**Wall-hung gas condensing boiler for small homes**

**Who needs it**
- Owners of flats and small houses who replace an old boiler in the kitchen. It heats a pumped radiator circuit.
- Pump, expansion vessel and safety valve are already on the circuit.

**Goals**
- At least 15 kW into water at 70 °C, from natural gas at 20 mbar.
- Sealed from the room: air and flue gas pass only through the flue.
- One control for water temperature, out of sight in normal use. Reaching it takes one hand and 10 N at most.
- Gas stops by itself if power, air flow or flame fails.

**Fits into**
- A gap between wall cupboards: 450 mm wide, 300 mm from wall to front with everything shut. Casing at most 700 mm high, without flue and pipe ends.
- Concentric 60/100 flue duct, through the wall behind, above the casing.
- 22 mm copper flow and return, from above.
- R 1/2 taper gas pipe and 22 mm plastic condensate pipe, from below.
- 230 V, 50 Hz, at most 60 W.

**Conditions**
- Water pressure up to 3 bar.
- Acid condensate during most of the heating season.
- Cupboards stand close on both sides, so yearly service is done from the front and below, with the boiler on the wall.
- Dry mass 25 kg or less, so that one fitter can hang it.

**Business**
- 20,000 a year.
- Factory cost €350 or less.
- The maker is a heating-appliance works with its own sheet-metal shop and foundry. It has no deep-drawing press and no brazing furnace.
- Gas valves and motors are bought with their approvals.

# The design

**What the gap between the cupboards decides**

The 300 mm depth is the tightest limit. A wall fixing and a front panel take about 30 mm of it, so whatever makes the heat must fit in some 270 mm. Width is easier, and I use it for a service bay beside the hot parts.

Flue gas wants to leave at the top and condensate at the bottom. I stand the heat exchanger upright, put the burner inside it from below and the fan under that. The alternative is a burner firing down from the top, which washes the surfaces well. Its flue gas then leaves at the bottom and needs a 60 mm duct back up. Behind an exchanger of 234 mm that makes 294 mm before any casing, which fails. Beside it the duct fits, but costs width, a duct and two more hot seals.

The case is 390 wide, 600 high and 270 deep, and stands 8 mm off the wall. A sheet partition at 284 mm closes the sealed chamber. Water pipes and gas valve go to its right. The chamber's floor is at 122 mm, and the controls sit below that height.

**An exchanger that can live with acid**

Copper fins would corrode. A stainless coil resists better, but its ends need many welds or the furnace we don't have. Cast iron weighs about 2.7 times as much as aluminium for the same shape, and mass is short. So it is one casting in A356, poured in a metal die round sand cores.

The bore is 104 mm wide and closed at the top. Ten water rings surround it, with nine slits of 1 mm between them. Hot gas leaves through the slits and rises past fins. A slit that thin can't be cored, so it is sawn. Water enters at the top, crosses from side to side eight times and leaves at the bottom, so the coldest water meets the gas last.

At 3 bar the worst wall is the 3.5 mm web over a slit, where a ring opens into its header. It spans 30.5 mm: 0.3 × 30.5² / (2 × 3.5²) = 11 MPa, which is low beside the 80 MPa or so at which this alloy yields as cast. Heat and the notch at the slit's end come on top, and have to be worked out.

Sump and hood are die castings in A380 with 3 mm walls, coated because condensate wets them. The sump feeds a siphon with 56 mm of water seal. The fan can make about 240 Pa, or 24 mm of water, so flue gas stays out of the drain.

**Making the gas follow the air**

A speed-controlled fan with an electronic gas valve would modulate, but costs more. I take a single-speed shaded-pole motor and a bought valve with a pneumatic 1:11 servo.

Air enters the fan through a 27 mm throat. At 6.7 l/s it runs at 11.7 m/s, which is 82 Pa of dynamic pressure. With the entry loss I count on 95 Pa. The servo puts 11 × 95 = 1,045 Pa across a 3.8 mm injector: about 54 m/s × 11.3 mm² × 0.85 = 0.52 l/s, or 18 kW of gas. Less air means less suction and less gas. A pressure switch on the same hose makes at 70 Pa and breaks at 55, so the gas is cut at √(55/95), about three quarters of full air flow.

The 140 mm wheel at 2,500 rpm has a tip speed of 18.3 m/s. 1.2 × 18.3² is 402 Pa, and I expect some 60% of it, 240 Pa. I estimate the need at up to 190 Pa with a short flue.

The burner is a stainless tube of 46 mm with 144 slots, each 0.8 × 16 mm. They are narrower than methane's quenching gap of about 2 mm, so the flame stays outside. The strip is slotted flat, rolled and welded along a plain seam.

The valve's feed runs from the ignition board through the pressure switch, a flue thermostat at 130 °C and a dry-fire thermostat at 95 °C. An overheat thermostat at 95 °C cuts the whole board. A flame rod tells the board whether the burner is lit. The valve's seats close by spring.

**Casing, door and wall**

Without deep drawing, the casing's panels are blanked in one stroke and folded, with open corners. They are 1 mm steel, which saves mass, and powder coated. The chamber is spot welded and its seams sealed. A flat cover on a foam gasket closes the front, held by twelve screws on spacers, so the foam is always squeezed from 3 to 2 mm.

The boiler hangs by a bent 1.5 mm lip on a matching wall plate, 300 mm wide. Filled it weighs about 300 N. On a 25° slope without friction that is 710 N square to the lip. Even at the lip's edge, 14 mm out, the bend sees 6 × (710/300) × 14 / 1.5² = 88 MPa, below the 140 I count on for the steel. The wall plate's leg has a longer lever. At 1.5 mm, with its screws 32 mm down from the lip's edge, it would see 202 MPa and could let the boiler fall. So the plate is 2.5 mm thick, and its screws sit 12 mm below the bend. Its lip is 11.5 mm long, since one of 14 mm would run 0.3 mm into the case. The lever is then 11.5 + 12 × cos 25° = 22.4 mm, for 6 × (710/300) × 22.4 / 2.5² = 51 MPa. The load gathers round its two screws, so the pair needs a load test.

The single knob sits behind a low door that swings down. A 10 N magnet holds it, 21 mm above the hinge. The hand pulls 54 mm above the hinge, so 3.9 N opens it. A magnet near the top edge would need almost its full 10 N. A moulded ABS band above the door has a hollow for the finger.

**Connections that fitters pull on**

Inside, the water pipes are 28 mm copper, torch brazed to cast brass elbows and turned brass stubs. The stubs take 22 mm tube. A bar clamps both to a bracket under the top panel, so a pull on the pipes outside goes mainly into the casing, not the exchanger. The gas valve sits on a 2 mm steel bracket for the same reason, and a union lets it part from the cock.

A die-cast aluminium turret turns the flue toward the wall. Cupboards block the sides, so its clamp slides on from the front and takes one screw. The turret leans 2° to let condensate run back.

**Order of assembly**

Weld and coat the shell. Close the exchanger with sump, hood and siphon, and slide it in from the front on two rails. Bring the water pipes up from below, then valve and gas pipe. Burner, electrodes and fan follow, then the controls as one unit, and the chamber's cover. On site the boiler is hung and gets its front panel, drain pipe, bottom panel with door, and turret.

For service, with wires and hose pulled off, two screws free the fan, which drops 4 mm and comes forward. The electrodes follow, and the burner then comes down and out with the gas pipe in place.

**Check against the brief**

- Output of 15 kW: to be tested; I estimate 17.6 kW at 70 °C.
- Sealed from the room: to be tested. Inside, flue gas could reach the combustion air past the silicone lip between hood and turret, which needs a leak test with the turret at full offset.
- Control: to be tested. One knob sits behind a door that opens at 3.9 N, but the finger has only the door's flat top to draw it by. If it slips, that edge needs a raised lip.
- Gas cut-off: missed so far. The ignition board is drawn without its circuit, so nothing yet acts on the flame rod. Ignition, flame watch and lock-out have to be worked out and tested, and the board needs approval as a burner control. The board has no permanent live, so there is no purge after the burner stops; whether it needs one must be settled with that approval.
- Size: met, 390 mm wide of 450, 278 mm from the wall of 300, casing 600 mm high of 700.
- Water, gas and condensate connections: met, with two sockets for 22 mm tube above, and an Rc1/2 gas cock and a 22 mm drain pipe below.
- Flue duct: to be tested. The turret's arm is 98 mm across, so the 100 mm outer tube must have a wall of less than 1 mm, and must bring its own seal. The turret's 2° is short of the usual 2.5° of fall, and the duct's joint must give the rest.
- Electricity: not shown yet. The ratings, 40 W fan, 9 W valve and 1 W spark generator, leave 10 W of the 60 for lamp and board, whose circuit has to keep within that.
- 3 bar: to be tested; 11 MPa calculated in the exchanger.
- Acid condensate: to be tested. A380 contains copper, so hood, sump and turret depend on their coating.
- Service from front and below: met. Fan, burner and electrodes come out that way. The flue gas test point stands at the top panel's front edge, beside the clamp, 270 − 232 = 38 mm behind the boiler's face. Behind the turret it would be some 200 mm back, and reached over the casing. Its hose falls 24 mm to the hood.
- Mass of 25 kg: missed. It is about 28 kg, though some 4 kg of panels and turret go on after it is hung. I keep the valve's bracket, the lid over the board and the large fan wheel, which all add to it. Panels and turret are packed apart, so that the fitter lifts 28 − 4 = 24 kg. Both figures are estimates, so that load must be weighed. Will the buyer take the 25 kg as the limit for that lift? Until he answers, the miss stays open; if he won't, 3 kg must come off.
- 20,000 a year: the dies and one-stroke press tools suit it, but the hours for nine sawn slits and seven torch-brazed joints a boiler are still to be worked out.
- Cost: not costed, so the €350 is open until parts and labour are priced. The one-piece exchanger, single-speed fan, pneumatic servo and folded panels serve it.

design.py (build123d, millimetres) builds the pieces and their assembly, and ends with product, the parts list, where each made piece names the folder of its shop programs. Its other words: bodies: what moves as one, the first standing still; joins: how the copies of a body hold; joints: a tree, each at 0 in the pose drawn; after: joints that move first; holds_by: the pair that keeps a setting, or hand, or load; stops: copies that meet at the end of a range; cables: drawn only; order: each copy with the way it comes from, and how far; show: about six seconds of the product at work; stands: false if it is held, hung or bolted down; mounted: what a wall, door or bench holds; yearly: how many are made in a year; spec: the ratings, loads, sizes and flows of such a product. Part 1 of 3:

FILE: design.py
"""Wall-hung, room-sealed gas condensing boiler, 17.6 kW. Sizes count from the case's lower left corner at the back: x across, y to the wall."""
from functools import cache
from math import asin, cos, degrees, radians, sin, tan

from build123d import *


# ---- Casing
WIDTH, DEPTH, HEIGHT = 390, 270, 600
SHEET, PLATE = 1, 1.5  # panels; rails and hanger. The inside radius of a bend is one thickness
MID, EDGE = SHEET / 2, 2 * SHEET  # middle of a panel; outside radius of its bends
LAP = 16  # width of flanges
FRONT_DEPTH, JOINT = 22, 1  # depth of front panel, trim and door; the gap round each
FACE = FRONT_DEPTH - DEPTH  # y of the case's front flanges
DOOR_TOP, TRIM_TOP = 64, 107
FLOOR_Z, BAY_X = 122, 284  # top of the chamber's floor; bay side of the inner panel
BROW, HOOK = 24, 10  # front flange of the top; lip by which the front panel hangs
CLEAR, PILOT = 4.5, 3.2  # holes for No. 8 tapping screws
SQUEEZE = 0.8  # share of a gasket's thickness that is left when it is tight
GASKET, THIN_GASKET = 2, 1
SEAT, THIN_SEAT = SQUEEZE * GASKET, SQUEEZE * THIN_GASKET
FOAM, FOAM_SEAT, FOAM_WIDTH = 3, 2, 13  # seals of chamber, turret and fan
SPACER_D, TOOTHED = 7, 0.5  # spacers that stop the screws of a foam seal; thickness of a toothed washer
SEAL_X, SEAL_Z = (9, BAY_X + 8.5), (FLOOR_Z + 8.5, HEIGHT - 17.5)  # middle of that seal
RECESS_X, RECESS_WIDTH, RECESS_HEIGHT, RECESS_DEPTH = 300, 114, 33, 17
TRIM_WALL, TRIM_BOSSES = 2.5, (-172, 0, 172)
PIVOT_Y, PIVOT_Z, EAR_X, EAR_R, PIVOT_PLAY = FACE - 10, 9, 6, 6, 0.3  # door hinge
HINGE_LEG, HINGE_WIDTH, HINGE_T = 36, 13, 2.5
PIN_D, PIN_GROOVE = 4, 3.2  # its pins, for E-clips DIN 6799
DOOR_SWING = 96  # there the door's lower flange meets the bottom panel
HANG_Z, HANG_WIDTH, HANG_LEG, HANG_LIP, HANG_ANGLE, WALL_Y = 520, 300, 30, 14, 25, 8  # hanger and wall plate
WALL_T, WALL_LIP = 2.5, 11.5  # the wall plate has the longer lever, so it is thicker; its lip clears the case

# ---- Flue: concentric 60/100
FLUE_X, FLUE_Y = 142, -146
TURRET_R, TURRET_RISE, TURRET_ARM, TURRET_CORNER, TURRET_WALL = 49, 62, 84, 22, 2.5
FLUE_FALL = 2  # the turret leans on its foot, so that its arm rises and condensate runs back
FLUE_R, FLUE_WALL, FLUE_SPIGOT = 35, 1.8, 46  # inner flue
DUCT_R, DUCT_SOCKET, COLLAR = 30, 30, 2.5  # socket for the inner tube of a 60/100 duct; collar of a lip seal
HOOD_SOCKET, SOCKET_DRAFT, NECK_WALL, NECK_DRAFT = FLUE_R + 8, 2.5, 2.2, 1.5  # the hood's neck, on the axis of the turret's foot
FLUE_LIP, FLUE_LIP_T, FLUE_LIP_GRIP = 12, 1.5, 4  # its sleeve's lip: drop, wall, stretch a side
SKIRT, SKIRT_WALL, CLIP_BAND = 11, 2, 9  # the sleeve's skirt and its clip
FOOT_R, FOOT_T, CORE_DRAFT = 52, 2.5, 0.8  # under the clamp
AIR_R = TURRET_R - 4  # opening in the top
CLAMP_R, CLAMP_T, CLAMP_SCREW = 82, 4, 65
CLAMP_Z = HEIGHT + FOAM_SEAT + FOOT_T
STUD_X, STUD_Y, STUD_D, STUD_T, STUD_STEM = 67, 33, 44, 3.5, 11
STUD_H = FOAM_SEAT + FOOT_T + CLAMP_T
STUD_RAMP = (8, 1.5)  # under the head: it draws the clamp down
SAMPLE_X, SAMPLE_Y, SAMPLE_TURN, TAIL_Z, NIPPLE_L = 246, -232, -40, 6.6, 21  # flue gas test point at the top's front edge, beside the clamp; its hose leaves the hood at this angle

# ---- Heat exchanger
CORE_X, CORE_Y = FLUE_X, -124  # axis of exchanger and burner
SUMP_Z, SUMP_H, EXCHANGER_H, HOOD_H, HOOD_SPIGOT = 320, 30, 190, 16, 14
EXCHANGER_Z = SUMP_Z + SUMP_H + SEAT
HOOD_Z = EXCHANGER_Z + EXCHANGER_H + SEAT
BORE_R, RING_R, GAS_R, SHELL_R, RIM_R, RIM_T = 52, 85, 100, 105, 117, 8
SLITS, SLIT, SLIT_PITCH, SLIT_R = 9, 1, 17.5, RING_R + 1.5  # sawn from the bore
RING_Z = [EXCHANGER_H / 2 + SLIT_PITCH * (k - SLITS / 2) for k in range(SLITS + 1)]
SLIT_Z = [z + SLIT_PITCH / 2 for z in RING_Z[:-1]]
WATER_H, WATER_WALL, END_WALL, CROWN, BORE_L = 9.5, 4, 5, 12, 175
HEADER_R, HEADER_W = (90.5, 100.5), 44
HEADERS = {1: [(0, 1), (2, 3), (4, 5), (6, 7), (8, 9)], -1: [(0, 2), (3, 4), (5, 6), (7, 9)]}  # first and last ring of each, at +x and at -x
FIN, FIN_ROOT, FINS, RIB = 4.5, 2, 16, 14
PORT_Z, PORT_BORE, NECK_D, PAD_D, PAD_T, PAD_SCREWS = (31, 159), 24, 36, 60, 12, 23  # flow below, return above
PORT_REACH = BAY_X - CORE_X
PLUG_BOSS, PLUG_CORE, PLUG_TAP, PLUG_DRILL = 28, 12, 16, 20  # two core plugs, opposite the ports
FRONT_X, FRONT_REACH, FRONT_BOSS, FRONT_SPOT, FRONT_TAP, FRONT_DRILL = -35, 104, 19, 20, 12, 36  # bosses for drain, earth, dry fire thermostat and air vent
VENT_OUTLET = 8.5  # from the vent's seat
BOLT_R, BOLTS = 111, 6
CAST_WALL, CAST_RIM = 3, 4  # sump, hood and fan scroll
DRAFT = 2
LUG_X, LUG_Y, LUG_END, RAIL_GAP, RAIL_LENGTH = 115, 70, 78, 110, 184  # the sump lies on two rails
KERB, FLANGE_R, FLANGE_T, FLANGE_BOLT_R, FLANGE_RING, FLANGE_SPIGOT = 5.5, 64, 6, 68, 58, 8
LIP_R, GUTTER, WEEP, BLIND_TAP = 47, 5, 2.5, 9.5  # gutter in the kerb, and its outlet; blind threads in the flange
KERB_GASKET = 3  # it lies in a rebate
BOSS_D, BOSS_H, BOSS_TAP = 11, 19, 12.5  # blind bosses inside the sump

# ---- Water
STUB_X, STUB_Y, STUB_D, STUB_H = (305, 364), -78, 36, 49  # return, flow
PIPE_D, PIPE_WALL, PIPE_BEND, PIPE_END = 28, 1.2, 45, HEIGHT + 25  # EN 1057 copper tube
SYSTEM_D, SOLDER_GAP, STUB_SINK, STUB_ROUND = 22, 0.1, 20, 2  # the stubs take 22 mm tube, EN 1254-1
STUB_SOCKET, STUB_RELIEF = 20, PIPE_D + 2  # depth of both sockets; the bore below them clears the oval end of a bend
BAR, BAR_Z, BRACKET_T = (84, 8, 16), HEIGHT - 11, 2  # clamps the stubs under the top; brackets of stubs and gas valve
SLEEVE_D, SLEEVE_WALL, SLEEVE_L = 8, 1, STUB_D - 0.4  # stops the clamp's screw once the bracket has sprung
ELBOW_X, ELBOW_TILT = BAY_X + SEAT, 40
ELBOW_REACH = STUB_X[0] - ELBOW_X
ELBOW_R, ELBOW_T, SOCKET, ELBOW_BACK, PAD_HOLE = 17, 6, (14, 30), 42, PAD_D + 8
POCKET_D, POCKET_WALL, POCKET_L, PHIAL_D, PHIAL_L = 8, 0.6, 100.5, 6.5, 95
POCKET = Vector(STUB_X[1], STUB_Y - (PIPE_D + POCKET_D) / 2, HEIGHT - STUB_SINK - POCKET_L)

# ---- Condensate
TRAP_IN, TRAP_OUT = Vector(60, 60), Vector(105, 80)  # siphon, from the burner's axis
TRAP_R, TRAP_H, TRAP_WALL, TRAP_LID, TRAP_EARS = 19, 78, 2, 5, 27
DIP_D, DIP_L, WEIR_H, TRAP_SOCKET = 14, 68, 66, 20
DRAIN_PIPE_D, DRAIN_PIPE_WALL, DRAIN_PIPE_END = 22, 2, -20  # 22 mm overflow pipe
BUSH_SEAT, BUSH_L = 13.5, 16  # its lip seal
CLEAN_D, CLEAN_R, CLEAN_L = 20, 13.5, 9  # cleaning plug M20 x 1.5, under the dip tube
DRIP_AT, DRIP_D, DRIP_BORE, DRIP_L = TRAP_OUT + (-5, 10), 5.4, 2.8, 12  # nipple for the air vent's hose, on the drain's side of the water seal

# ---- Burner, fan and gas train
BURNER_R, BURNER_T, BURNER_H = 23, 0.5, 170
SLOT_W, SLOT_L, SLOT_PITCH, SLOT_ROWS, SLOT_COLUMNS, FIRST_SLOT = 0.8, 16, 20, 6, 24, 52
BURNER_FOOT_R, BURNER_SCREW_R, THROAT_R = 36, 30, 18
BURNER_Z = SUMP_Z + THIN_SEAT
ELECTRODE_ANGLE, SENSE_TURN, SPARK_R, SENSE_R = 25, 60, BURNER_R + 10.5, BURNER_R + 15.5  # gaps of 4.5 and 12
ELECTRODE_HOLE, ELECTRODE_PITCH, ELECTRODE_TIP = 8, 13, 6  # its screw and its bent tip, from the ceramic's axis
ELECTRODE_T, ELECTRODE_SEAL, ELECTRODE_RECESS = 2, 13, 14.6  # its bracket seats on the flange; its gasket lies in a recess
INSULATION_H, KEY_D, KEY_H, KEY_GRIP = 36, 5, 6, 0.6  # pins on the flange hold it, and set its slots over the electrodes' holes
VOLUTE_R, VOLUTE_STEP, SCROLL_WALL, SCROLL_HALF = 75, 3.5, 4, 22  # the room widens by a step each quarter turn
NECK_X, NECK_TOP, FAN_EARS, FAN_EAR_T, FAN_RING, SCROLL_LUG_D = 56, 89, 42, 5.8, 21, 9
FAN = Vector(CORE_X - NECK_X, CORE_Y, SUMP_Z - FLANGE_T - NECK_TOP)
MOTOR_STUDS, MOTOR_POST, V_RING = 24, 16, 3
WHEEL_R, WHEEL_H, WHEEL_BLADES, WHEEL_HUB, WHEEL_Z = 70, 33.5, 20, 14, 27  # z: from the motor's feet
COOLER_R, COOLER_BLADES, COOLER_HUB, COOLER_Z, SHAFT_D, SHAFT_FLAT = 28, 6, 9, -60, 5, 4.5
EYE_R, VENTURI_R, DIFFUSER, VENTURI_L = 17, 13.5, 26, 36  # 6.7 l/s of air draw 95 Pa in the throat
TAPPING_R, TAPPING_Z, INJECTOR_L = 21, -29.5, 19
GAS_Y, GAS_Z = -89, 175
GAS_PIPE_D, GAS_PIPE_WALL, GAS_PIPE_BEND, GAS_BORE = 12, 1.5, 24, 9
MANIFOLD, MANIFOLD_T, MANIFOLD_SHIFT, GAS_SOCKET = 44, 10, -10, 6
GAS_SCREWS, SENSE_PORTS = [(MANIFOLD_SHIFT, -15), (MANIFOLD_SHIFT, 15)], [(-22, 10), (-22, -10)]  # y, z from the gas way; venturi and chamber pressure
MANIFOLD_X, VALVE_FACE = BAY_X - THIN_SEAT, BAY_X + BRACKET_T + THIN_SEAT
HOLDER, HOLDER_L, HOLDER_INLET, INJECTOR_TAP = 20, 26, 17, 10
VALVE_X, VALVE_DROP, UNION_L = 22, 85, 19  # inlet Rp1/2, from the valve's outlet
TAPER_IN, TAPER_PORT = 13, 15  # ISO 7-1, 1/2 inch: how far the taper goes in, and the depth of its port
BRACKET_Y, BRACKET_TOP, BRACKET_SCREWS = (-68, 30), 39, [(y, z) for y in (-60, 22) for z in (-31, 31)]
VALVE_SCREWS = [(VALVE_X + x, -24, -VALVE_DROP) for x in (-14, 14)]

# ---- Controls
FASCIA_Y, FASCIA_TOP = FACE + SHEET, 70
KNOB_X, KNOB_Z, KNOB_D, KNOB_H, KNOB_HUB, KNOB_GAP, KNOB_TURN = 300, 33, 38, 15, 5, 3.6, 270
NEON_X, CATCH_X, CATCH_Z = 350, 258, 30
BOX_X, BOX_BACK, BOX_Z = (30, 245), -116, (10, 50)
BOARD, BOARD_T, BOARD_POST = (150, 90), 1.6, 8
BOARD_AT = Vector(110, -191, BOX_Z[0] + BOARD_POST + SHEET)
BOARD_HOLES = [(sx * (BOARD[0] / 2 - 5), sy * (BOARD[1] / 2 - 5)) for sx, sy in ((-1, -1), (1, -1), (-1, 1), (-0.25, 1), (1, 1))]
PLUG_X, PLUG_Y, PLUG_PITCH = dict(mains=-58, fan=-33, gas=-2, spark=16, neon=34, flame=54), 39, 7.5
STRIP_AT, EARTH_AT = Vector(215, -170, BOX_Z[0] + SHEET), Vector(215, -225, BOX_Z[0] + SHEET)
CORD_AT = Vector(STRIP_AT.X, BOX_BACK, 28)
SWITCH_AT, IGNITER_AT = Vector(246, -215, FLOOR_Z), Vector(BAY_X - SHEET, -190, 275)

# ---- Ways that a screw's head, or a unit's top, can look
UP, DOWN, FORE, AFT, LEFT, RIGHT = Rot(), Rot(180, 0, 0), Rot(90, 0, 0), Rot(-90, 0, 0), Rot(0, -90, 0), Rot(0, 90, 0)
BASE, TOP = (Align.CENTER, Align.CENTER, Align.MIN), (Align.CENTER, Align.CENTER, Align.MAX)
CUT = Mode.SUBTRACT


def at(way, *points):
    return [Pos(Vector(p)) * way for p in points]


def polar(r, angle, z=0):
    return Vector(r * cos(radians(angle)), r * sin(radians(angle)), z)


def ring(r, count, first=0, z=0):
    return [polar(r, first + 360 * k / count, z) for k in range(count)]


def lean(height, angle=DRAFT):
    return height * tan(radians(angle))


def block(x, y, z):
    return Solid.make_box(x[1] - x[0], y[1] - y[0], z[1] - z[0], Plane((x[0], y[0], z[0])))


def post(r, z0, z1, draft=0, centre=(0, 0)):
    """A round body with the radius r at z0, narrowing toward z1."""
    plane = Plane((*tuple(centre)[:2], z0), x_dir=(1, 0, 0), z_dir=(0, 0, z1 - z0))
    return Solid.make_cone(r, r - lean(abs(z1 - z0), draft), abs(z1 - z0), plane) if draft else Solid.make_cylinder(r, abs(z1 - z0), plane)


def turned(*corners):
    """A profile of (r, z) or (r, z, corner radius), revolved about z."""
    with BuildPart() as body:
        with BuildSketch(Plane.XZ) as profile:
            Polygon(*[c[:2] for c in corners], align=None)
            for c in corners:
                if len(c) == 3:
                    fillet(profile.vertices().sort_by_distance(c[:2])[0], c[2])
        revolve(axis=Axis.Z)
    return body.part


def folded(plane, corners, start, end, t=SHEET):
    """Sheet folded through corners (at half its thickness), from start to end along the axis square to plane."""
    way = sum(plane.z_dir)
    with BuildPart() as strip:
        with BuildSketch(plane.offset(way * start)):
            with BuildLine():
                FilletPolyline(*corners, radius=1.5 * t)
            trace(line_width=t)
        extrude(amount=end - start, dir=way * plane.z_dir)
    return strip.part


def tube(corners, d, wall, bend):
    with BuildPart() as pipe:
        with BuildLine() as way:
            FilletPolyline(*corners, radius=bend)
        with BuildSketch(Plane(corners[0], z_dir=corners[1] - corners[0])):
            Circle(d / 2)
            Circle(d / 2 - wall, mode=CUT)
        sweep(path=way.wire())
    return pipe.part


def holes(places, d, depth=2 * PLATE):
    with Locations(*places):
        Hole(d / 2, depth)


# ---- Places that two pieces share
FLUE, CORE = Vector(FLUE_X, FLUE_Y), Vector(CORE_X, CORE_Y)
STUDS = at(UP, *[FLUE + (s * STUD_X, STUD_Y, HEIGHT) for s in (-1, 1)])
STUD_SCREWS = [p * Pos(0, 0, -SHEET) * DOWN for p in STUDS]
CLAMP_NUT = Pos(FLUE + (0, -CLAMP_SCREW, HEIGHT - SHEET)) * DOWN
STUBS = at(UP, *[(x, STUB_Y, HEIGHT) for x in STUB_X])
SEAL_POINTS = [(x, z) for x in SEAL_X for z in range(155, 561, 135)] + [(x, z) for z in SEAL_Z for x in (100, 200)]
SEAL_PILOTS = at(FORE, *[(x, FACE, z) for x, z in SEAL_POINTS])
FASCIA_SCREWS = at(FORE, *[(x, FACE, 30) for x in (9, WIDTH - 9)])
FRONT_SCREWS = at(FORE, *[(x, FACE - SHEET, 53) for x in (9, WIDTH - 9)])
TRIM_Z = (DOOR_TOP + TRIM_TOP) / 2
TRIM_SCREWS = at(AFT, *[(WIDTH / 2 + x, FACE, TRIM_Z) for x in TRIM_BOSSES])
BOTTOM_SCREWS = at(DOWN, (20, FACE + 12, 0), (WIDTH - 20, FACE + 12, 0), (WIDTH / 2, -12, 0), (WIDTH - 50, -12, 0))
BOX_SCREWS = at(FORE, *[(x, FASCIA_Y, 32) for x in (BOX_X[0] + 20, BOX_X[1] - 20)])
LID_SCREWS = [Pos(x, BOX_BACK - 15, BOX_Z[1] - 8) * way for x, way in ((BOX_X[0] - SHEET, LEFT), (BOX_X[1] + SHEET, RIGHT))]
BOX_GROMMETS = at(AFT, *[(x, BOX_BACK, CORD_AT.Z) for x in (90, 140, 185)])
PIVOTS = [Pos(EAR_X, PIVOT_Y, PIVOT_Z) * LEFT, Pos(WIDTH - EAR_X, PIVOT_Y, PIVOT_Z) * RIGHT]
WALL_HOLES, WALL_DROP = [s * x for s in (-1, 1) for x in (90, 110, 130)], 12
KEEPER = Pos(WIDTH / 2, -SHEET, 85) * FORE
RAIL_Z = SUMP_Z + SUMP_H - CAST_RIM
LUGS = [Vector(s * LUG_X, -LUG_Y) for s in (-1, 1)]
BAR_AT = Vector(sum(STUB_X) / 2, STUB_Y - STUB_D / 2, BAR_Z)
ELBOWS = [Pos(ELBOW_X, CORE_Y, EXCHANGER_Z + z) * Rot(-ELBOW_TILT, 0, 0) for z in PORT_Z]
ELBOW_SCREWS = at(RIGHT, (ELBOW_T, -PAD_SCREWS, 0), (ELBOW_T, PAD_SCREWS, 0))
RIM_HOLES, FLANGE_BOLTS, BURNER_SCREWS = ring(BOLT_R, BOLTS, 30), ring(FLANGE_BOLT_R, 3), ring(BURNER_SCREW_R, 3)
ELECTRODES = [Pos(polar(r, a)) * Rot(0, 0, a - turn) for r, a, turn in ((SPARK_R, ELECTRODE_ANGLE, 0), (SENSE_R, -ELECTRODE_ANGLE, SENSE_TURN))]
FAN_SCREWS = [Vector(0, s * FAN_EARS) for s in (-1, 1)]  # in front and behind
KEYS = FAN_SCREWS + [Vector(-FAN_EARS, 0)]  # three pins, so that the insulation goes on one way only
BLIND_HOLES = FAN_SCREWS + [(p * Pos(ELECTRODE_PITCH, 0)).position for p in ELECTRODES]
SCROLL_LUGS = [polar(VOLUTE_R + SCROLL_WALL + 2.5 + VOLUTE_STEP * (a / 90 - 1), a) for a in (118, 222, 305, 375)]
TRAP_SCREWS = [TRAP_IN + polar(TRAP_EARS, a) for a in (-45, 135)]
OUTLET, HOOD_PORTS = FLUE - CORE, [Vector(s * 58, -64) for s in (1, -1)]  # on the hood; flue thermostat, sampling port
TEST_POINT = Pos(SAMPLE_X, SAMPLE_Y, HEIGHT - SHEET) * Rot(0, 0, 180) * DOWN
DRAIN_AT = CORE + TRAP_OUT
GAS_AT = Vector(VALVE_FACE + VALVE_X, GAS_Y, GAS_Z - VALVE_DROP)
SWITCH_SCREW = Pos(SWITCH_AT + (0, -18, PLATE))
IGNITER_SCREWS = at(LEFT, *[IGNITER_AT + (-EDGE, 0, z) for z in (-24, 24)])
FLOOR_GROMMETS = at(UP, (80, -232, FLOOR_Z), (215, -165, FLOOR_Z), (262, -168, FLOOR_Z))
CORD_GROMMET = Pos(170, -25, EDGE)
STAT_SCREWS = at(FORE, *[(KNOB_X + x, FASCIA_Y, KNOB_Z) for x in (-14, 14)])
EARTH_STUDS = [Pos(EARTH_AT), Pos(BAY_X, -205, 175) * RIGHT * Rot(0, 0, -90)]  # control box, case
STRIP_SCREWS = at(UP, *[STRIP_AT + (x, 0, 2.5) for x in (-4, 4)])


def bay_holes(points):
    return at(RIGHT, *[(BAY_X, GAS_Y + y, GAS_Z + z) for y, z in points])


# ---- Sheet steel. The panels of the casing share its origin: lower left corner, at the back
def make_case():
    """Back and both sides."""
    with BuildPart() as case:
        add(folded(Plane.XY, [(LAP, FACE + MID), (MID, FACE + MID), (MID, -MID), (WIDTH - MID, -MID), (WIDTH - MID, FACE + MID), (WIDTH - LAP, FACE + MID)], 0, HEIGHT))
        add([block((0, WIDTH), (FACE, FACE + EDGE), (0, LAP)), block((0, WIDTH), (-EDGE, 0), (0, SHEET + EDGE))], mode=CUT)
        add(folded(Plane.YZ, [(-MID, LAP), (-MID, SHEET + MID), (-20, SHEET + MID)], 40, WIDTH - 40))
        add(CORD_GROMMET * block((-18, 18), (-14, 10), (-SHEET, 0)))
        holes([CORD_GROMMET], 12)
        holes(SEAL_PILOTS[:4] + FRONT_SCREWS + BOTTOM_SCREWS[2:], PILOT)
        holes(FASCIA_SCREWS, CLEAR)
        holes([KEEPER], 5.5)
    return case.part


def make_top_panel():
    z = HEIGHT - MID
    with BuildPart() as top:
        add(folded(Plane.XZ, [(SHEET + MID, HEIGHT - LAP), (SHEET + MID, z), (WIDTH - SHEET - MID, z), (WIDTH - SHEET - MID, HEIGHT - LAP)], FACE + EDGE, -SHEET - EDGE))
        add(folded(Plane.YZ, [(FACE + MID, HEIGHT - BROW), (FACE + MID, z), (-SHEET - MID, z), (-SHEET - MID, HEIGHT - LAP)], LAP + MID, WIDTH - LAP - MID))
        holes([Pos(FLUE + (0, 0, HEIGHT))], 2 * AIR_R)
        holes(STUBS, STUB_D + 2)
        holes(STUDS, CLEAR)
        holes([CLAMP_NUT], 9)
        holes([TEST_POINT], 10.2)
        holes(SEAL_PILOTS[10:], PILOT)
    return top.part

def make_inner_panel():
    x, foot, head = BAY_X - MID, FLOOR_Z - SHEET, HEIGHT - SHEET - MID
    with BuildPart() as panel:
        add(folded(Plane.XY, [(BAY_X + LAP, FACE + MID), (x, FACE + MID), (x, -SHEET - MID), (BAY_X + LAP, -SHEET - MID)], foot, HEIGHT - BROW - MID))
        add(folded(Plane.XZ, [(x, foot), (x, head), (BAY_X - LAP, head)], FACE + EDGE, -SHEET - EDGE))
        holes([p * RIGHT for p in ELBOWS], PAD_HOLE)
        holes(EARTH_STUDS[1:], 4)  # M4 clinch stud
        holes(bay_holes(BRACKET_SCREWS), CLEAR)
        with BuildSketch(Plane.YZ.offset(BAY_X)):  # window for the manifold
            with Locations((GAS_Y + MANIFOLD_SHIFT, GAS_Z)):
                RectangleRounded(MANIFOLD + 4, MANIFOLD + 4, 2)
        extrude(amount=-SHEET, mode=CUT)
        holes(SEAL_PILOTS[4:8] + IGNITER_SCREWS, PILOT, 4)
    return panel.part


def make_chamber_floor():
    z, rim, right = FLOOR_Z - MID, FLOOR_Z + LAP, BAY_X - SHEET
    with BuildPart() as floor:
        add(folded(Plane.XZ, [(SHEET + MID, rim), (SHEET + MID, z), (right - MID, z), (right - MID, rim)], FACE + EDGE, -SHEET - EDGE))
        add(folded(Plane.YZ, [(FACE + MID, rim), (FACE + MID, z), (-SHEET - MID, z), (-SHEET - MID, rim)], LAP + MID, right - EDGE))
        holes([Pos(DRAIN_AT + (0, 0, FLOOR_Z))], 28)
        holes(FLOOR_GROMMETS, 12)
        holes(SEAL_PILOTS[8:10] + [SWITCH_SCREW], PILOT)
    return floor.part


def make_rail():
    """Its origin lies under the middle of the sump's rim."""
    x = CORE_X - SHEET - PLATE / 2
    with BuildPart() as rail:
        add(folded(Plane.XZ, [(RAIL_GAP, -PLATE / 2), (x, -PLATE / 2), (x, -20)], -RAIL_LENGTH / 2, RAIL_LENGTH / 2, PLATE))
        holes(at(UP, (LUG_X, -LUG_Y), (LUG_X, LUG_Y)), PILOT)
    return rail.part


def make_stub_bracket():
    """Its origin lies at its screw, on the face that bears on the stubs."""
    y, z = BRACKET_T / 2, HEIGHT - SHEET - BRACKET_T / 2 - BAR_Z
    with BuildPart() as bracket:
        add(folded(Plane.YZ, [(y, -9), (y, z), (25, z)], -BAR[0] / 2, BAR[0] / 2, BRACKET_T))
        holes([FORE], 5.5)
    return bracket.part


def make_stub_clamp():
    with BuildPart() as bar:
        Box(*BAR, align=(Align.CENTER, Align.MAX, Align.CENTER))
        holes([FORE], 5.5, BAR[1])
    return bar.part


def make_stub_spacer():
    return washer(SLEEVE_D / 2, SLEEVE_D / 2 - SLEEVE_WALL, SLEEVE_L)


def make_valve_bracket():
    """Its origin is the gas valve's. The foot takes the loads of the supply pipe."""
    x, z = -THIN_SEAT - BRACKET_T / 2, -VALVE_DROP - BRACKET_T / 2
    with BuildPart() as bracket:
        add(folded(Plane.XZ, [(x, BRACKET_TOP), (x, z), (2 * VALVE_X, z)], *BRACKET_Y, BRACKET_T))
        holes([RIGHT], GAS_BORE)
        holes(at(RIGHT, *[(0, *p) for p in GAS_SCREWS + SENSE_PORTS]) + at(UP, *VALVE_SCREWS), 5.5)
        holes(at(RIGHT, *[(0, *p) for p in BRACKET_SCREWS]), PILOT + 0.1)
        holes([Pos(VALVE_X, 0, z)], 24)
    return bracket.part


def make_hanger(lip=HANG_LIP, t=PLATE):
    with BuildPart() as hanger:
        add(folded(Plane.YZ, [(t / 2, HANG_LEG), (t / 2, 0), Vector(t / 2, 0) + polar(lip, HANG_ANGLE - 90)], -HANG_WIDTH / 2, HANG_WIDTH / 2, t))
    return hanger.part


def make_wall_plate():
    with BuildPart() as plate:
        add(make_hanger(WALL_LIP, WALL_T).rotate(Axis.X, 180))
        holes(at(FORE, *[(x, 0, -WALL_DROP) for x in WALL_HOLES]), 5.5)  # for No. 10 wall screws
    return plate.part


def make_sealing_panel():
    with BuildPart() as panel:
        with BuildSketch(Plane.XZ):
            with Locations((EDGE, FLOOR_Z + SHEET)):
                RectangleRounded(BAY_X + LAP - EDGE, HEIGHT - FLOOR_Z - 2 * SHEET, 3, align=Align.MIN)
            with Locations(*SEAL_POINTS):
                Circle(CLEAR / 2, mode=CUT)
        extrude(amount=SHEET)
    return panel.part


def make_casing_seal():
    wide, high = SEAL_X[1] - SEAL_X[0], SEAL_Z[1] - SEAL_Z[0]
    with BuildPart() as seal:
        with BuildSketch(Plane.XZ):
            with Locations((sum(SEAL_X) / 2, sum(SEAL_Z) / 2)):
                RectangleRounded(wide + FOAM_WIDTH, high + FOAM_WIDTH, 3)
                RectangleRounded(wide - FOAM_WIDTH, high - FOAM_WIDTH, 3, mode=CUT)
            with Locations(*SEAL_POINTS):
                Circle(SPACER_D / 2, mode=CUT)
        extrude(amount=-FOAM)
    return seal.part


def front_sides(z0, z1, back):
    return folded(Plane.XY, [(MID, back), (MID, MID - DEPTH), (WIDTH - MID, MID - DEPTH), (WIDTH - MID, back)], z0 + EDGE, z1 - EDGE)


def make_front_panel():
    """Its upper lip hooks behind the sealing panel; the apron below carries the trim."""
    foot, y = TRIM_TOP + JOINT / 2, FACE - MID
    with BuildPart() as panel:
        add(front_sides(foot, HEIGHT, FACE - JOINT))
        add(folded(Plane.YZ, [(y, HEIGHT - HOOK), (y, HEIGHT - MID), (MID - DEPTH, HEIGHT - MID), (MID - DEPTH, foot + MID), (y, foot + MID), (y, 45)], EDGE, WIDTH - EDGE))
        add([block(x, (FACE - EDGE, FACE), (HEIGHT - HOOK, HEIGHT)) for x in ((0, 25), (WIDTH - 25, WIDTH))], mode=CUT)
        add(block((LAP + 4, WIDTH - LAP - 4), (FACE - EDGE, FACE), (0, DOOR_TOP)), mode=CUT)
        holes(FRONT_SCREWS + TRIM_SCREWS[1:2], CLEAR)
        holes(TRIM_SCREWS[::2], CLEAR + 1)  # the trim grows with heat
    return panel.part


def make_door():
    top, back = DOOR_TOP - JOINT, FACE - SHEET - MID
    with BuildPart() as door:
        add(front_sides(0, top, back))
        add(folded(Plane.YZ, [(RECESS_DEPTH - DEPTH, top - MID), (MID - DEPTH, top - MID), (MID - DEPTH, LAP)], EDGE, WIDTH - EDGE))
        add(folded(Plane.YZ, [(MID - DEPTH, LAP), (MID - DEPTH, MID), (PIVOT_Y + 2, MID)], 2 * EAR_X, WIDTH - 2 * EAR_X))
    return door.part


def make_door_hinge():
    """Its origin is the pivot, on the face that looks at the bottom panel's ear."""
    x, y = HINGE_T / 2, SHEET + HINGE_T / 2 - DEPTH - PIVOT_Y
    with BuildPart() as hinge:
        add(folded(Plane.XY, [(x, EAR_R + 0.5), (x, y), (HINGE_LEG, y)], -HINGE_WIDTH / 2, HINGE_WIDTH / 2, HINGE_T))
        fillet(hinge.edges().filter_by(Axis.X).group_by(Axis.Y)[-1], 3)
        holes([RIGHT], PIN_D + 0.2)
    return hinge.part


def make_bottom_panel():
    """Its side flanges run forward into the door as hinge ears. Slots to the rear let it slide off past pipes and cord."""
    x, rim = EAR_X + MID, PIVOT_Z + EAR_R
    with BuildPart() as panel:
        add(folded(Plane.XZ, [(x, rim), (x, MID), (WIDTH - x, MID), (WIDTH - x, rim)], FACE, -EDGE))
        with BuildSketch(Plane.YZ.offset(EAR_X), Plane.YZ.offset(WIDTH - EAR_X - SHEET)):
            SlotCenterPoint((FACE, PIVOT_Z), (PIVOT_Y, PIVOT_Z), 2 * EAR_R)
        extrude(amount=SHEET)
        holes(PIVOTS, PIN_D + 0.2)
        holes(BOTTOM_SCREWS, CLEAR)
        with BuildSketch():
            for p, wide in ((DRAIN_AT, DRAIN_PIPE_D + 3), (GAS_AT, 30), (CORD_GROMMET.position, 22)):
                SlotCenterPoint((p.X, 0), (p.X, p.Y), wide)
        extrude(amount=SHEET, mode=CUT)
    return panel.part


def make_control_panel():
    y = FASCIA_Y + MID
    with BuildPart() as panel:
        add(folded(Plane.YZ, [(y, FASCIA_TOP), (y, SHEET + MID), (FACE + 20, SHEET + MID)], 10, WIDTH - 10))
        add(block((3, WIDTH - 3), (FASCIA_Y, FASCIA_Y + SHEET), (LAP + 2, 42)))
        add([block(x, (FASCIA_Y, FASCIA_Y + SHEET), (42, FASCIA_TOP)) for x in ((0, LAP), (WIDTH - LAP, WIDTH))], mode=CUT)
        holes(FASCIA_SCREWS + BOTTOM_SCREWS[:2], PILOT)
        holes(BOX_SCREWS + STAT_SCREWS, CLEAR)
        holes(at(FORE, (KNOB_X, FASCIA_Y, KNOB_Z), (NEON_X, FASCIA_Y, KNOB_Z), (CATCH_X, FASCIA_Y, CATCH_Z)), 10.2)
        with Locations(Pos(KNOB_X, FASCIA_Y, KNOB_Z) * FORE):  # ticks: off and six settings
            for k in range(7):
                with Locations(Rot(0, 0, 225 - k * KNOB_TURN / 6) * Pos(KNOB_D / 2 + 4, 0)):
                    Box(4, 1.5, 3, mode=CUT)
    return panel.part


def make_control_box():
    (x0, x1), (z0, z1), front = BOX_X, BOX_Z, FASCIA_Y + SHEET
    with BuildPart() as box:
        add(folded(Plane.XZ, [(x0 + MID, z1), (x0 + MID, z0 + MID), (x1 - MID, z0 + MID), (x1 - MID, z1)], front + EDGE, BOX_BACK - EDGE))
        add(folded(Plane.YZ, [(front + MID, z1), (front + MID, z0 + MID), (BOX_BACK - MID, z0 + MID), (BOX_BACK - MID, z1)], x0 + EDGE, x1 - EDGE))
        holes(BOX_SCREWS + LID_SCREWS, PILOT)
        holes(BOX_GROMMETS, 12)
        holes([Pos(BOARD_AT.X + x, BOARD_AT.Y + y, z0) for x, y in BOARD_HOLES], 4.2)  # M3 clinch standoffs
        holes(EARTH_STUDS[:1], 4)  # M4 clinch stud
        holes(STRIP_SCREWS, 1.7, 4)
        with BuildSketch(Plane(CORD_AT, x_dir=(1, 0, 0), z_dir=(0, -1, 0))):  # for the cord grip
            Circle(6)
            Rectangle(12, 10.8, mode=Mode.INTERSECT)
        extrude(amount=SHEET, mode=CUT)
    return box.part


def make_control_lid():
    """It keeps fingers and drips off the board, and overhangs the grommets."""
    left, right, top, low = BOX_X[0] - MID, BOX_X[1] + MID, BOX_Z[1] + SHEET + MID, BOX_Z[1] - 16
    with BuildPart() as lid:
        add(folded(Plane.XZ, [(left, low), (left, top), (right, top), (right, low)], FASCIA_Y + SHEET + MID, BOX_BACK + 6))
        holes(LID_SCREWS, CLEAR)
    return lid.part


def make_turret_clamp():
    inner = TURRET_R + 0.4
    with BuildPart() as clamp:
        with BuildSketch() as outline:
            with Locations((0, CLAMP_R)):
                SlotCenterToCenter(2 * CLAMP_R, 2 * CLAMP_R, rotation=90)
                SlotCenterToCenter(2 * CLAMP_R, 2 * inner, rotation=90, mode=CUT)
            with Locations((0, STUD_Y + 8)):
                Rectangle(4 * CLAMP_R, 4 * CLAMP_R, align=(Align.CENTER, Align.MIN), mode=CUT)
            with Locations((-STUD_X, STUD_Y + 10), (STUD_X, STUD_Y + 10)):  # the ends go under the studs' heads and round their stems
                SlotCenterToCenter(20, STUD_STEM + 0.6, rotation=90, mode=CUT)
            fillet(outline.vertices().group_by(Axis.Y)[-1], 2)
            with Locations((0, -CLAMP_SCREW)):
                Circle(4.5, mode=CUT)
        extrude(amount=CLAMP_T)
    return clamp.part


def make_trim():
    """Its origin is the middle of its back; the face looks along z."""
    deep, high = FRONT_DEPTH - JOINT, TRIM_TOP - DOOR_TOP - JOINT
    arch = (RECESS_WIDTH ** 2 / 4 + RECESS_HEIGHT ** 2) / (2 * RECESS_HEIGHT)  # the recess is part of a sphere
    ahead = (RECESS_WIDTH ** 2 / 4 - RECESS_DEPTH ** 2) / (2 * RECESS_DEPTH)
    scoop, r = Pos(RECESS_X - WIDTH / 2, RECESS_HEIGHT - arch - high / 2, deep + ahead) * Rot(0, 90, 0), (arch ** 2 + ahead ** 2) ** 0.5
    with BuildPart(mode=Mode.PRIVATE) as room:
        with BuildSketch():
            RectangleRounded(WIDTH - 2 * TRIM_WALL, high - 2 * TRIM_WALL, 1)
        extrude(amount=deep - TRIM_WALL, taper=0.7)
        with Locations(scoop):
            Sphere(r + TRIM_WALL, mode=CUT)
    with BuildPart() as trim:
        with BuildSketch():
            Rectangle(WIDTH, high)
        extrude(amount=deep, taper=0.7)
        fillet(trim.edges().group_by(Axis.Z)[-1].filter_by(Axis.Y), EDGE)
        with Locations(scoop):
            Sphere(r, mode=CUT)
        add(room.part, mode=CUT)
        add([post(4.3, deep - 1, 0, 0.7, (x, 0)) for x in TRIM_BOSSES])
        add([post(1.7, 0, deep - TRIM_WALL + 0.5, 0.5, (x, 0)) for x in TRIM_BOSSES], mode=CUT)
    return trim.part


def shaft_bore(d, flat, z0, z1):
    return post(d / 2, z0, z1) - block((-d, d), (flat - d / 2, d), sorted((z0, z1)))


def make_knob():
    """Pushed on the thermostat's 6 mm spindle, flatted to 4.6. The hub is slit to its root, so its spring ring sets the grip."""
    r = KNOB_D / 2
    with BuildPart() as knob:
        add(turned((0, KNOB_H - 2), (r - 3.4, KNOB_H - 2, 1), (r - 3, 0), (r, 0), (r - lean(KNOB_H), KNOB_H, 1), (0, KNOB_H)))
        add([post(3, KNOB_H, 0, 3, p) for p in ring(r + 1.5, 10, 90 + 18)], mode=CUT)  # flutes
        add(post(KNOB_HUB + lean(KNOB_H - 4, 0.5), KNOB_H - 1, 3, 0.5))
        seat = shaft_bore(6 - 0.02, 4.6 - 0.02, 8, KNOB_H - 2)
        add(seat, mode=CUT)
        extrude(seat.faces().sort_by(Axis.Z)[0], 5, taper=-0.6, mode=CUT)  # the ring takes up this draft
        with BuildSketch(Plane.XY.offset(3)):
            Rectangle(3 * KNOB_HUB, 1.8)
        extrude(amount=KNOB_H - 5, taper=1, mode=CUT)
        add(block((-0.6, 0.6), (6, r - 4), (KNOB_H - 0.4, KNOB_H)), mode=CUT)  # pointer
    return knob.part


# ---- Flue
MITRE = Rot(-45, 0, 0)  # its plane is z = 0
TURRET_TURN = Rot(90, 0, 180)  # lays the upright leg on the arm
FOOT = Pos(0, 0, -TURRET_RISE) * Rot(-FLUE_FALL, 0, 0)  # the underside of the turret's foot
UNDER_FOOT = FOOT * block((-70, 70), (-70, 70), (-2 * TURRET_RISE, 0))


def turret_leg(shape):
    """What lies below the mitre, of a shape that runs down z from the corner."""
    return Part() + shape.split(Plane(MITRE), keep=Keep.BOTTOM)


def corner_cut(r):
    """Takes the ridge off the outside of the mitre, down to an ellipsoid that blends into both legs."""
    run = 1 - TURRET_CORNER / TURRET_R
    blend = scale(Rot(0, 90, 0) * Solid.make_sphere(r + 0.15), by=(1, (1 + run) ** 0.5, (1 - run) ** 0.5), mode=Mode.PRIVATE)
    with BuildPart() as ridge:
        with BuildSketch(Plane.YZ):
            Polygon((0, 0), (-2 * r * run, 2 * r), (-2 * r, 2 * r * run), align=None)
        extrude(amount=r + 1, both=True)
        add(MITRE * blend, mode=CUT)
    return ridge.part


def flue_draft(length):
    """What the inner flue's wall has gained on each side, at that length from the corner."""
    return lean(TURRET_RISE + FLUE_SPIGOT - length, CORE_DRAFT)


def turret_rooms(length):
    """Air ring and flue bore of one leg, with two webs that carry the inner flue. They narrow toward the mitre."""
    outer, web = TURRET_R - TURRET_WALL, 0.8 + lean(TURRET_ARM + TURRET_R, CORE_DRAFT)
    with BuildPart() as rooms:
        add(post(outer + lean(length - TURRET_ARM, CORE_DRAFT), -length, TURRET_R + 5, CORE_DRAFT))
        add(post(FLUE_R + flue_draft(length), -length, TURRET_R + 5, -CORE_DRAFT), mode=CUT)
        with BuildSketch(Plane.YZ):
            Polygon((-0.8, -TURRET_ARM), (0.8, -TURRET_ARM), (web, TURRET_R + 5), (-web, TURRET_R + 5), align=None)
        extrude(amount=TURRET_R, both=True, mode=CUT)
        add(post(FLUE_R - FLUE_WALL - flue_draft(length), -length, TURRET_R + 5, CORE_DRAFT))
    return turret_leg(Rot(0, 0, 90) * rooms.part) - corner_cut(outer)


def turret_skin(r):
    return turret_leg(post(r, -TURRET_RISE - FOOT_T, 2 * r)) + TURRET_TURN * turret_leg(post(r, -TURRET_ARM, 2 * r)) - corner_cut(r)


def flue_spigot():
    """A lug under each web reaches into the top panel's opening, and keeps the turret from sliding back out of its clamp."""
    with BuildPart() as spigot:
        with BuildSketch(Plane(FOOT)):
            with Locations((0, 5.4 - AIR_R), (0, AIR_R - 5.4)):
                Rectangle(2, 10)
        extrude(amount=-FOAM_SEAT - 2.5, taper=FLUE_FALL + 1)
        add(Rot(0, 0, 90) * post(FLUE_R, -TURRET_RISE - FLUE_SPIGOT, FOOT_T - TURRET_RISE, -CORE_DRAFT))
    return spigot.part


def turret_body():
    with BuildPart() as body:
        add(turret_skin(TURRET_R))
        add(turret_skin(TURRET_R + 0.5) & MITRE * block((-60, 60), (-80, 80), (-0.5, 0.5)))  # the mitre's seam
        add(FOOT * turned((0, 0), (FOOT_R, 0), (FOOT_R, FOOT_T - 1), (TURRET_R - 1, FOOT_T), (0, FOOT_T)))
        add(FOOT * (post(FOOT_R, 0, FOOT_T) & block((-60, 60), (-60, 20), (0, FOOT_T))))  # flat where the clamp bears
        add(UNDER_FOOT, mode=CUT)
        add(flue_spigot())
    return body.part


def make_turret():
    """Its origin is where the two axes meet. Of a 60/100 concentric duct, the outer tube goes 30 over the arm and the inner one 30 into the duct seal."""
    with BuildPart() as turret:
        add(turret_body())
        add(turret_rooms(TURRET_RISE + FLUE_SPIGOT), mode=CUT)
        add(TURRET_TURN * turret_rooms(TURRET_ARM), mode=CUT)
    return turret.part


def make_turret_stud():
    top = STUD_H + STUD_T
    with BuildPart() as stud:
        add(turned((0, 0), (STUD_STEM / 2 - lean(STUD_H), 0), (STUD_STEM / 2, STUD_H), (STUD_D / 2 - STUD_RAMP[0], STUD_H),
                   (STUD_D / 2, STUD_H + STUD_RAMP[1]), (STUD_D / 2, top, 0.8), (0, top)))
        add([post(6, top, top - 0.8, 10), post(1.8, 0, 9.2, 2)], mode=CUT)
    return stud.part


def washer(outer, bore, t, screws=(), d=5.5, ears=(), ear=6):
    """Gaskets are narrow rings with ears, so that their screws can squeeze them."""
    with BuildPart() as flat:
        with BuildSketch():
            Circle(outer)
            for p in ears:
                SlotCenterPoint(p / 2, p, 2 * ear)
            Circle(bore, mode=CUT)
            for p in screws:
                with Locations(p):
                    Circle(d / 2, mode=CUT)
        extrude(amount=t)
    return flat.part


def o_ring_groove(r, z=0):
    """For a cord of 2, in a face that looks up."""
    return Pos(0, 0, z - 1.5) * washer(r + 1.35, r - 1.35, 1.5)


def make_turret_seal():
    return washer(FOOT_R, AIR_R, FOAM)


def lip_seal(seat, pipe, length, play, draft):
    """Lines a socket of the radius seat, and stops on its rim at z = 0. A funnel leads the pipe in, and a lip grips it."""
    r, bore, lip = seat + 0.25, pipe + play, pipe - 0.6
    return turned((bore, -length), (r - lean(length, draft), -length), (r, 0), (r + 2, 0), (r + 2, COLLAR), (r - 0.5, COLLAR),
                  (bore, -1.5), (bore, -3), (lip, -6.5), (lip, -7.5), (bore, -8))

def make_flue_sleeve():
    """Clipped over the hood's neck, whose rim is z = 0. The long lip is drawn as moulded: the turret's spigot stretches it, and may stand 3.5 off its axis."""
    neck, root, tip = HOOD_SOCKET + NECK_WALL, HOOD_SOCKET - 0.5, FLUE_R - FLUE_LIP_GRIP
    bore, outer = neck - 0.2, neck + SKIRT_WALL
    return turned((tip, -FLUE_LIP), (tip + FLUE_LIP_T, -FLUE_LIP), (root, 0), (bore, 0), (bore + lean(SKIRT, NECK_DRAFT), -SKIRT), (outer, -SKIRT),
                  (outer, SKIRT_WALL), (root, SKIRT_WALL))


def make_duct_seal():
    return lip_seal(FLUE_R - FLUE_WALL - flue_draft(TURRET_ARM), DUCT_R, DUCT_SOCKET, 0.25, CORE_DRAFT)


# ---- Heat exchanger. Flue gas leaves the bore by the slits between ten water rings, and rises past the fins; condensate runs down them
@cache
def water_jacket():
    """Return water comes in at the top, crosses from header to header eight times and leaves at the bottom."""
    r0, r1, half, wide = BORE_R + WATER_WALL, RING_R - WATER_WALL, WATER_H / 2, (-HEADER_W / 2, HEADER_W / 2)
    middle, band = sum(HEADER_R) / 2, washer(HEADER_R[1], HEADER_R[0], EXCHANGER_H)
    with BuildPart() as jacket:
        for z in RING_Z:
            low = END_WALL if z == RING_Z[0] else z - half
            add(turned((r0, low, 2), (r1, low, 2), (r1, z + half, 2), (r0, z + half, 2)))
        for side, headers in HEADERS.items():
            add([block(sorted((side * (r1 - 10), side * middle)), wide, (z - half, z + half)) for z in RING_Z])
            add([band & block(sorted((0, side * RIM_R)), wide, (RING_Z[first] - half, RING_Z[last] + half)) for first, last in headers])
        add([p * post(PORT_BORE / 2, HEADER_R[0] + 3, PORT_REACH) for p in at(RIGHT, *[(0, 0, z) for z in PORT_Z])])
        add([p * post(PLUG_CORE / 2, 0, middle - RIM_R) for p in CORE_PLUGS])
    return jacket.part


CORE_PLUGS = at(LEFT, *[(-RIM_R, 0, z) for z in PORT_Z])
DRAIN_PORT, EARTH_PORT, DRY_FIRE_PORT, VENT_PORT = FRONT_PORTS = at(FORE, *[(FRONT_X, -FRONT_REACH, RING_Z[k]) for k in (0, 4, 7, SLITS)])
WET_PORTS = [DRAIN_PORT, DRY_FIRE_PORT, VENT_PORT]
PAD_HOLES = [Pos(PORT_REACH, 0, z) * Rot(-ELBOW_TILT, 0, 0) * Pos(0, s * PAD_SCREWS) * RIGHT for z in PORT_Z for s in (-1, 1)]


def exchanger_bosses(stock=0):
    pad = PORT_REACH - PAD_T
    port = turned((0, GAS_R - 5), (NECK_D / 2, GAS_R - 5), (NECK_D / 2, pad - 1, 3), (PAD_D / 2, pad), (PAD_D / 2, PORT_REACH), (0, PORT_REACH))
    return [*[Pos(0, 0, z) * RIGHT * port for z in PORT_Z], *[p * post(PLUG_BOSS / 2, 0, GAS_R - 5 - RIM_R) for p in CORE_PLUGS],
            *[p * post(FRONT_BOSS / 2 + lean(FRONT_DRILL), -FRONT_DRILL, stock, DRAFT) for p in FRONT_PORTS]]


def exchanger_skin():
    """On the parting, ribs fill the narrow gaps between the rims and the bosses."""
    top = EXCHANGER_H
    with BuildPart() as skin:
        add(turned((0, 0), (RIM_R, 0), (RIM_R, RIM_T - 1), (SHELL_R, RIM_T, 3), (SHELL_R, top - RIM_T, 3), (RIM_R, top - RIM_T + 1), (RIM_R, top), (0, top)))
        add([post(RIM_R - 0.5, *z) & block((-RIM_R, RIM_R), (-RIB / 2, RIB / 2), z) for z in ((0, PORT_Z[0]), (PORT_Z[1], top))])
    return skin.part


@cache
def gas_ways():
    with BuildPart() as ways:
        with BuildSketch() as section:
            Circle(GAS_R)
            Circle(RING_R, mode=CUT)
            with PolarLocations(RING_R, FINS):
                Rectangle(40, FIN, mode=CUT)
            Rectangle(2 * RIM_R, HEADER_W + 2 * FIN, mode=CUT)
            fillet(section.vertices(), FIN_ROOT)
        extrude(amount=EXCHANGER_H)
        add(exchanger_bosses()[-len(FRONT_PORTS):], mode=CUT)
    return ways.part


def bore_core():
    """As cast, the bore's wall thickens toward the feeder."""
    return post(BORE_R - 3, -5, EXCHANGER_H - CROWN, 1)


def make_heat_exchanger():
    with BuildPart() as exchanger:
        add([exchanger_skin(), *exchanger_bosses()])
        add([gas_ways(), water_jacket(), bore_core(), post(BORE_R, 0, BORE_L)], mode=CUT)
        add([post(SLIT_R, z - SLIT / 2, z + SLIT / 2) for z in SLIT_Z], mode=CUT)
        add([p * post(FRONT_SPOT / 2, 0, 20) for p in FRONT_PORTS], mode=CUT)  # spot faces
        holes([Pos(p + (0, 0, z)) for p in RIM_HOLES for z in (0, EXCHANGER_H)] + PAD_HOLES, 5, PAD_T + 1)
        holes(CORE_PLUGS, 16, PLUG_TAP)  # M16 x 1.5
        holes(CORE_PLUGS, 14.5, PLUG_DRILL)
        holes(WET_PORTS, 10, FRONT_TAP)  # M10 x 1
        holes(WET_PORTS, 9, FRONT_DRILL)
        holes([EARTH_PORT], 5, FRONT_TAP)
        holes([EARTH_PORT], 4.2, FRONT_TAP + 2.5)
    return exchanger.part


def make_exchanger_gasket():
    return washer(GAS_R + 7, GAS_R + 2, GASKET, RIM_HOLES, ears=RIM_HOLES)


def make_kerb_gasket():
    return washer(BORE_R + KERB - 1.5, BORE_R + 1, KERB_GASKET)


def dish(deep):
    """Sump and hood: floor on z = 0, open at the top, with the rim's screw holes."""
    r, rim = SHELL_R - 0.5, deep - CAST_RIM
    with BuildPart() as body:
        add(turned((0, 0), (r - lean(rim), 0, 3), (r, rim, 1), (RIM_R - lean(CAST_RIM), rim), (RIM_R, deep),
                   (r - CAST_WALL, deep), (r - CAST_WALL - lean(deep, 2.5), CAST_WALL, 1.5), (0, CAST_WALL)))
    return body.part


def cored(points, d, z0, z1):
    """Clearance holes of the size d at z0, opening toward z1."""
    return [post(d / 2, z0, z1, -3, p) for p in points]


def boss(r, z0, z1, centre=(0, 0), draft=DRAFT):
    """Stands on a cast wall at z0, with a fillet at its root."""
    high = abs(z1 - z0)
    body = turned((0, -1), (r + 1.5, -1), (r + 1.5, 0), (r, 0, 1), (r - lean(high, draft), high), (0, high))
    return Pos(*tuple(centre)[:2], z0) * (UP if z1 > z0 else DOWN) * body


def gate_pad(r, wide, z):
    """A flat on a round rim, at -x, where the gate is cut off."""
    return block((-r, 2.5 - r), (-wide / 2, wide / 2), (z - 3, z))


def sump_casting():
    rim, gutter, shelf = SUMP_H - CAST_RIM, SUMP_H - GUTTER, SUMP_H - GUTTER - CAST_WALL
    rebate, seat = BORE_R + KERB - 1.4, SUMP_H + SEAT - SQUEEZE * KERB_GASKET
    with BuildPart() as sump:
        with BuildSketch(Plane.XY.offset(SUMP_H)):
            RectangleRounded(2 * LUG_X + 12, 2 * LUG_END, 8)
        extrude(amount=-CAST_RIM, taper=DRAFT)
        add(post(SHELL_R - 2, 0, SUMP_H), mode=CUT)
        add(dish(SUMP_H))
        add(boss(BORE_R + KERB + lean(SUMP_H - CAST_WALL), CAST_WALL, SUMP_H))  # a kerb parts the flame from the condensate
        add([boss(BOSS_D / 2 + lean(BOSS_H), CAST_WALL, BOSS_H, p) for p in FLANGE_BOLTS + TRAP_SCREWS])
        add(turned((0, 0), (BORE_R + lean(SUMP_H), 0), (BORE_R + 0.3, shelf, 1), (LIP_R + 0.4, shelf, 1), (LIP_R, SUMP_H), (0, SUMP_H)), mode=CUT)
        add(turned((LIP_R + 2, SUMP_H), (LIP_R + 2.4, gutter, 0.8), (BORE_R + 0.2, gutter, 0.8), (BORE_R + 0.6, seat),
                   (rebate, seat), (rebate + 0.1, SUMP_H)), mode=CUT)  # catches what runs down the bore
        with BuildSketch(Plane.XY.offset(SUMP_H)):  # and lets it out toward the siphon
            with PolarLocations(BORE_R + KERB / 2, 1, 45):
                Rectangle(8, WEEP)
        extrude(amount=-GUTTER, taper=4, mode=CUT)
        add(cored([TRAP_IN], DIP_D - 2, 0, CAST_WALL), mode=CUT)
        add(cored(RIM_HOLES, 5.5, rim, SUMP_H) + cored(LUGS, 5, rim, SUMP_H), mode=CUT)
        add([post(1.95, 0, BOSS_TAP + 1, DRAFT, p) for p in FLANGE_BOLTS + TRAP_SCREWS], mode=CUT)  # leads for the drill
    return sump.part


def make_sump():
    with BuildPart() as sump:
        add(sump_casting())
        holes(at(UP, *FLANGE_BOLTS, *TRAP_SCREWS), 5, BOSS_TAP)
        holes(at(UP, *FLANGE_BOLTS, *TRAP_SCREWS), 4.2, BOSS_TAP + 2.5)
    return sump.part


def upturned(p):
    return Vector(p.X, -p.Y)


def hood_casting():
    """Drawn upside down, like the sump."""
    with BuildPart() as hood:
        add([dish(HOOD_H), gate_pad(RIM_R, 22, HOOD_H)])
        add(boss(HOOD_SOCKET + NECK_WALL + lean(HOOD_SPIGOT, NECK_DRAFT), 0, -HOOD_SPIGOT, upturned(OUTLET), NECK_DRAFT))
        add([boss(9, CAST_WALL, 7, upturned(p), 5) for p in HOOD_PORTS])
        add(post(HOOD_SOCKET, -HOOD_SPIGOT, CAST_WALL, SOCKET_DRAFT, upturned(OUTLET)), mode=CUT)
        add(cored(RIM_HOLES, 5.5, HOOD_H - CAST_RIM, HOOD_H), mode=CUT)
    return hood.part


def make_hood():
    with BuildPart() as hood:
        add(hood_casting())
        holes(at(UP, *map(upturned, HOOD_PORTS)), 10, 8)  # M10 x 1
    return hood.part


# ---- Waterways
def elbow_flange(t):
    with BuildPart() as flange:
        with BuildSketch(Plane.YZ):
            Ellipse(PAD_D / 2, ELBOW_R + 1)
        extrude(amount=t)
    return flange.part


def elbow_body():
    """The flange's face is x = 0; the socket looks along z."""
    with BuildPart() as body:
        add(elbow_flange(ELBOW_T + 2) & RIGHT * turned((0, 0), (PAD_D / 2 + 1, 0), (PAD_D / 2 + 1, ELBOW_T + 0.3), (0, ELBOW_T + 2)))
        add([RIGHT * post(ELBOW_R - 1, 0, ELBOW_REACH), RIGHT * post(10, ELBOW_REACH, ELBOW_BACK)])
        add(Pos(ELBOW_REACH, 0) * turned((0, -ELBOW_R - 1), (ELBOW_R, -ELBOW_R, 10), (ELBOW_R, SOCKET[1]), (0, SOCKET[1])))
    return body.part


def elbow_way():
    r = PORT_BORE / 2
    return RIGHT * post(r - 0.5, 0, ELBOW_REACH) + Pos(ELBOW_REACH, 0) * turned((0, -r - 1), (r + 0.5, -r - 1, 7), (r + 0.5, SOCKET[1]), (0, SOCKET[1]))
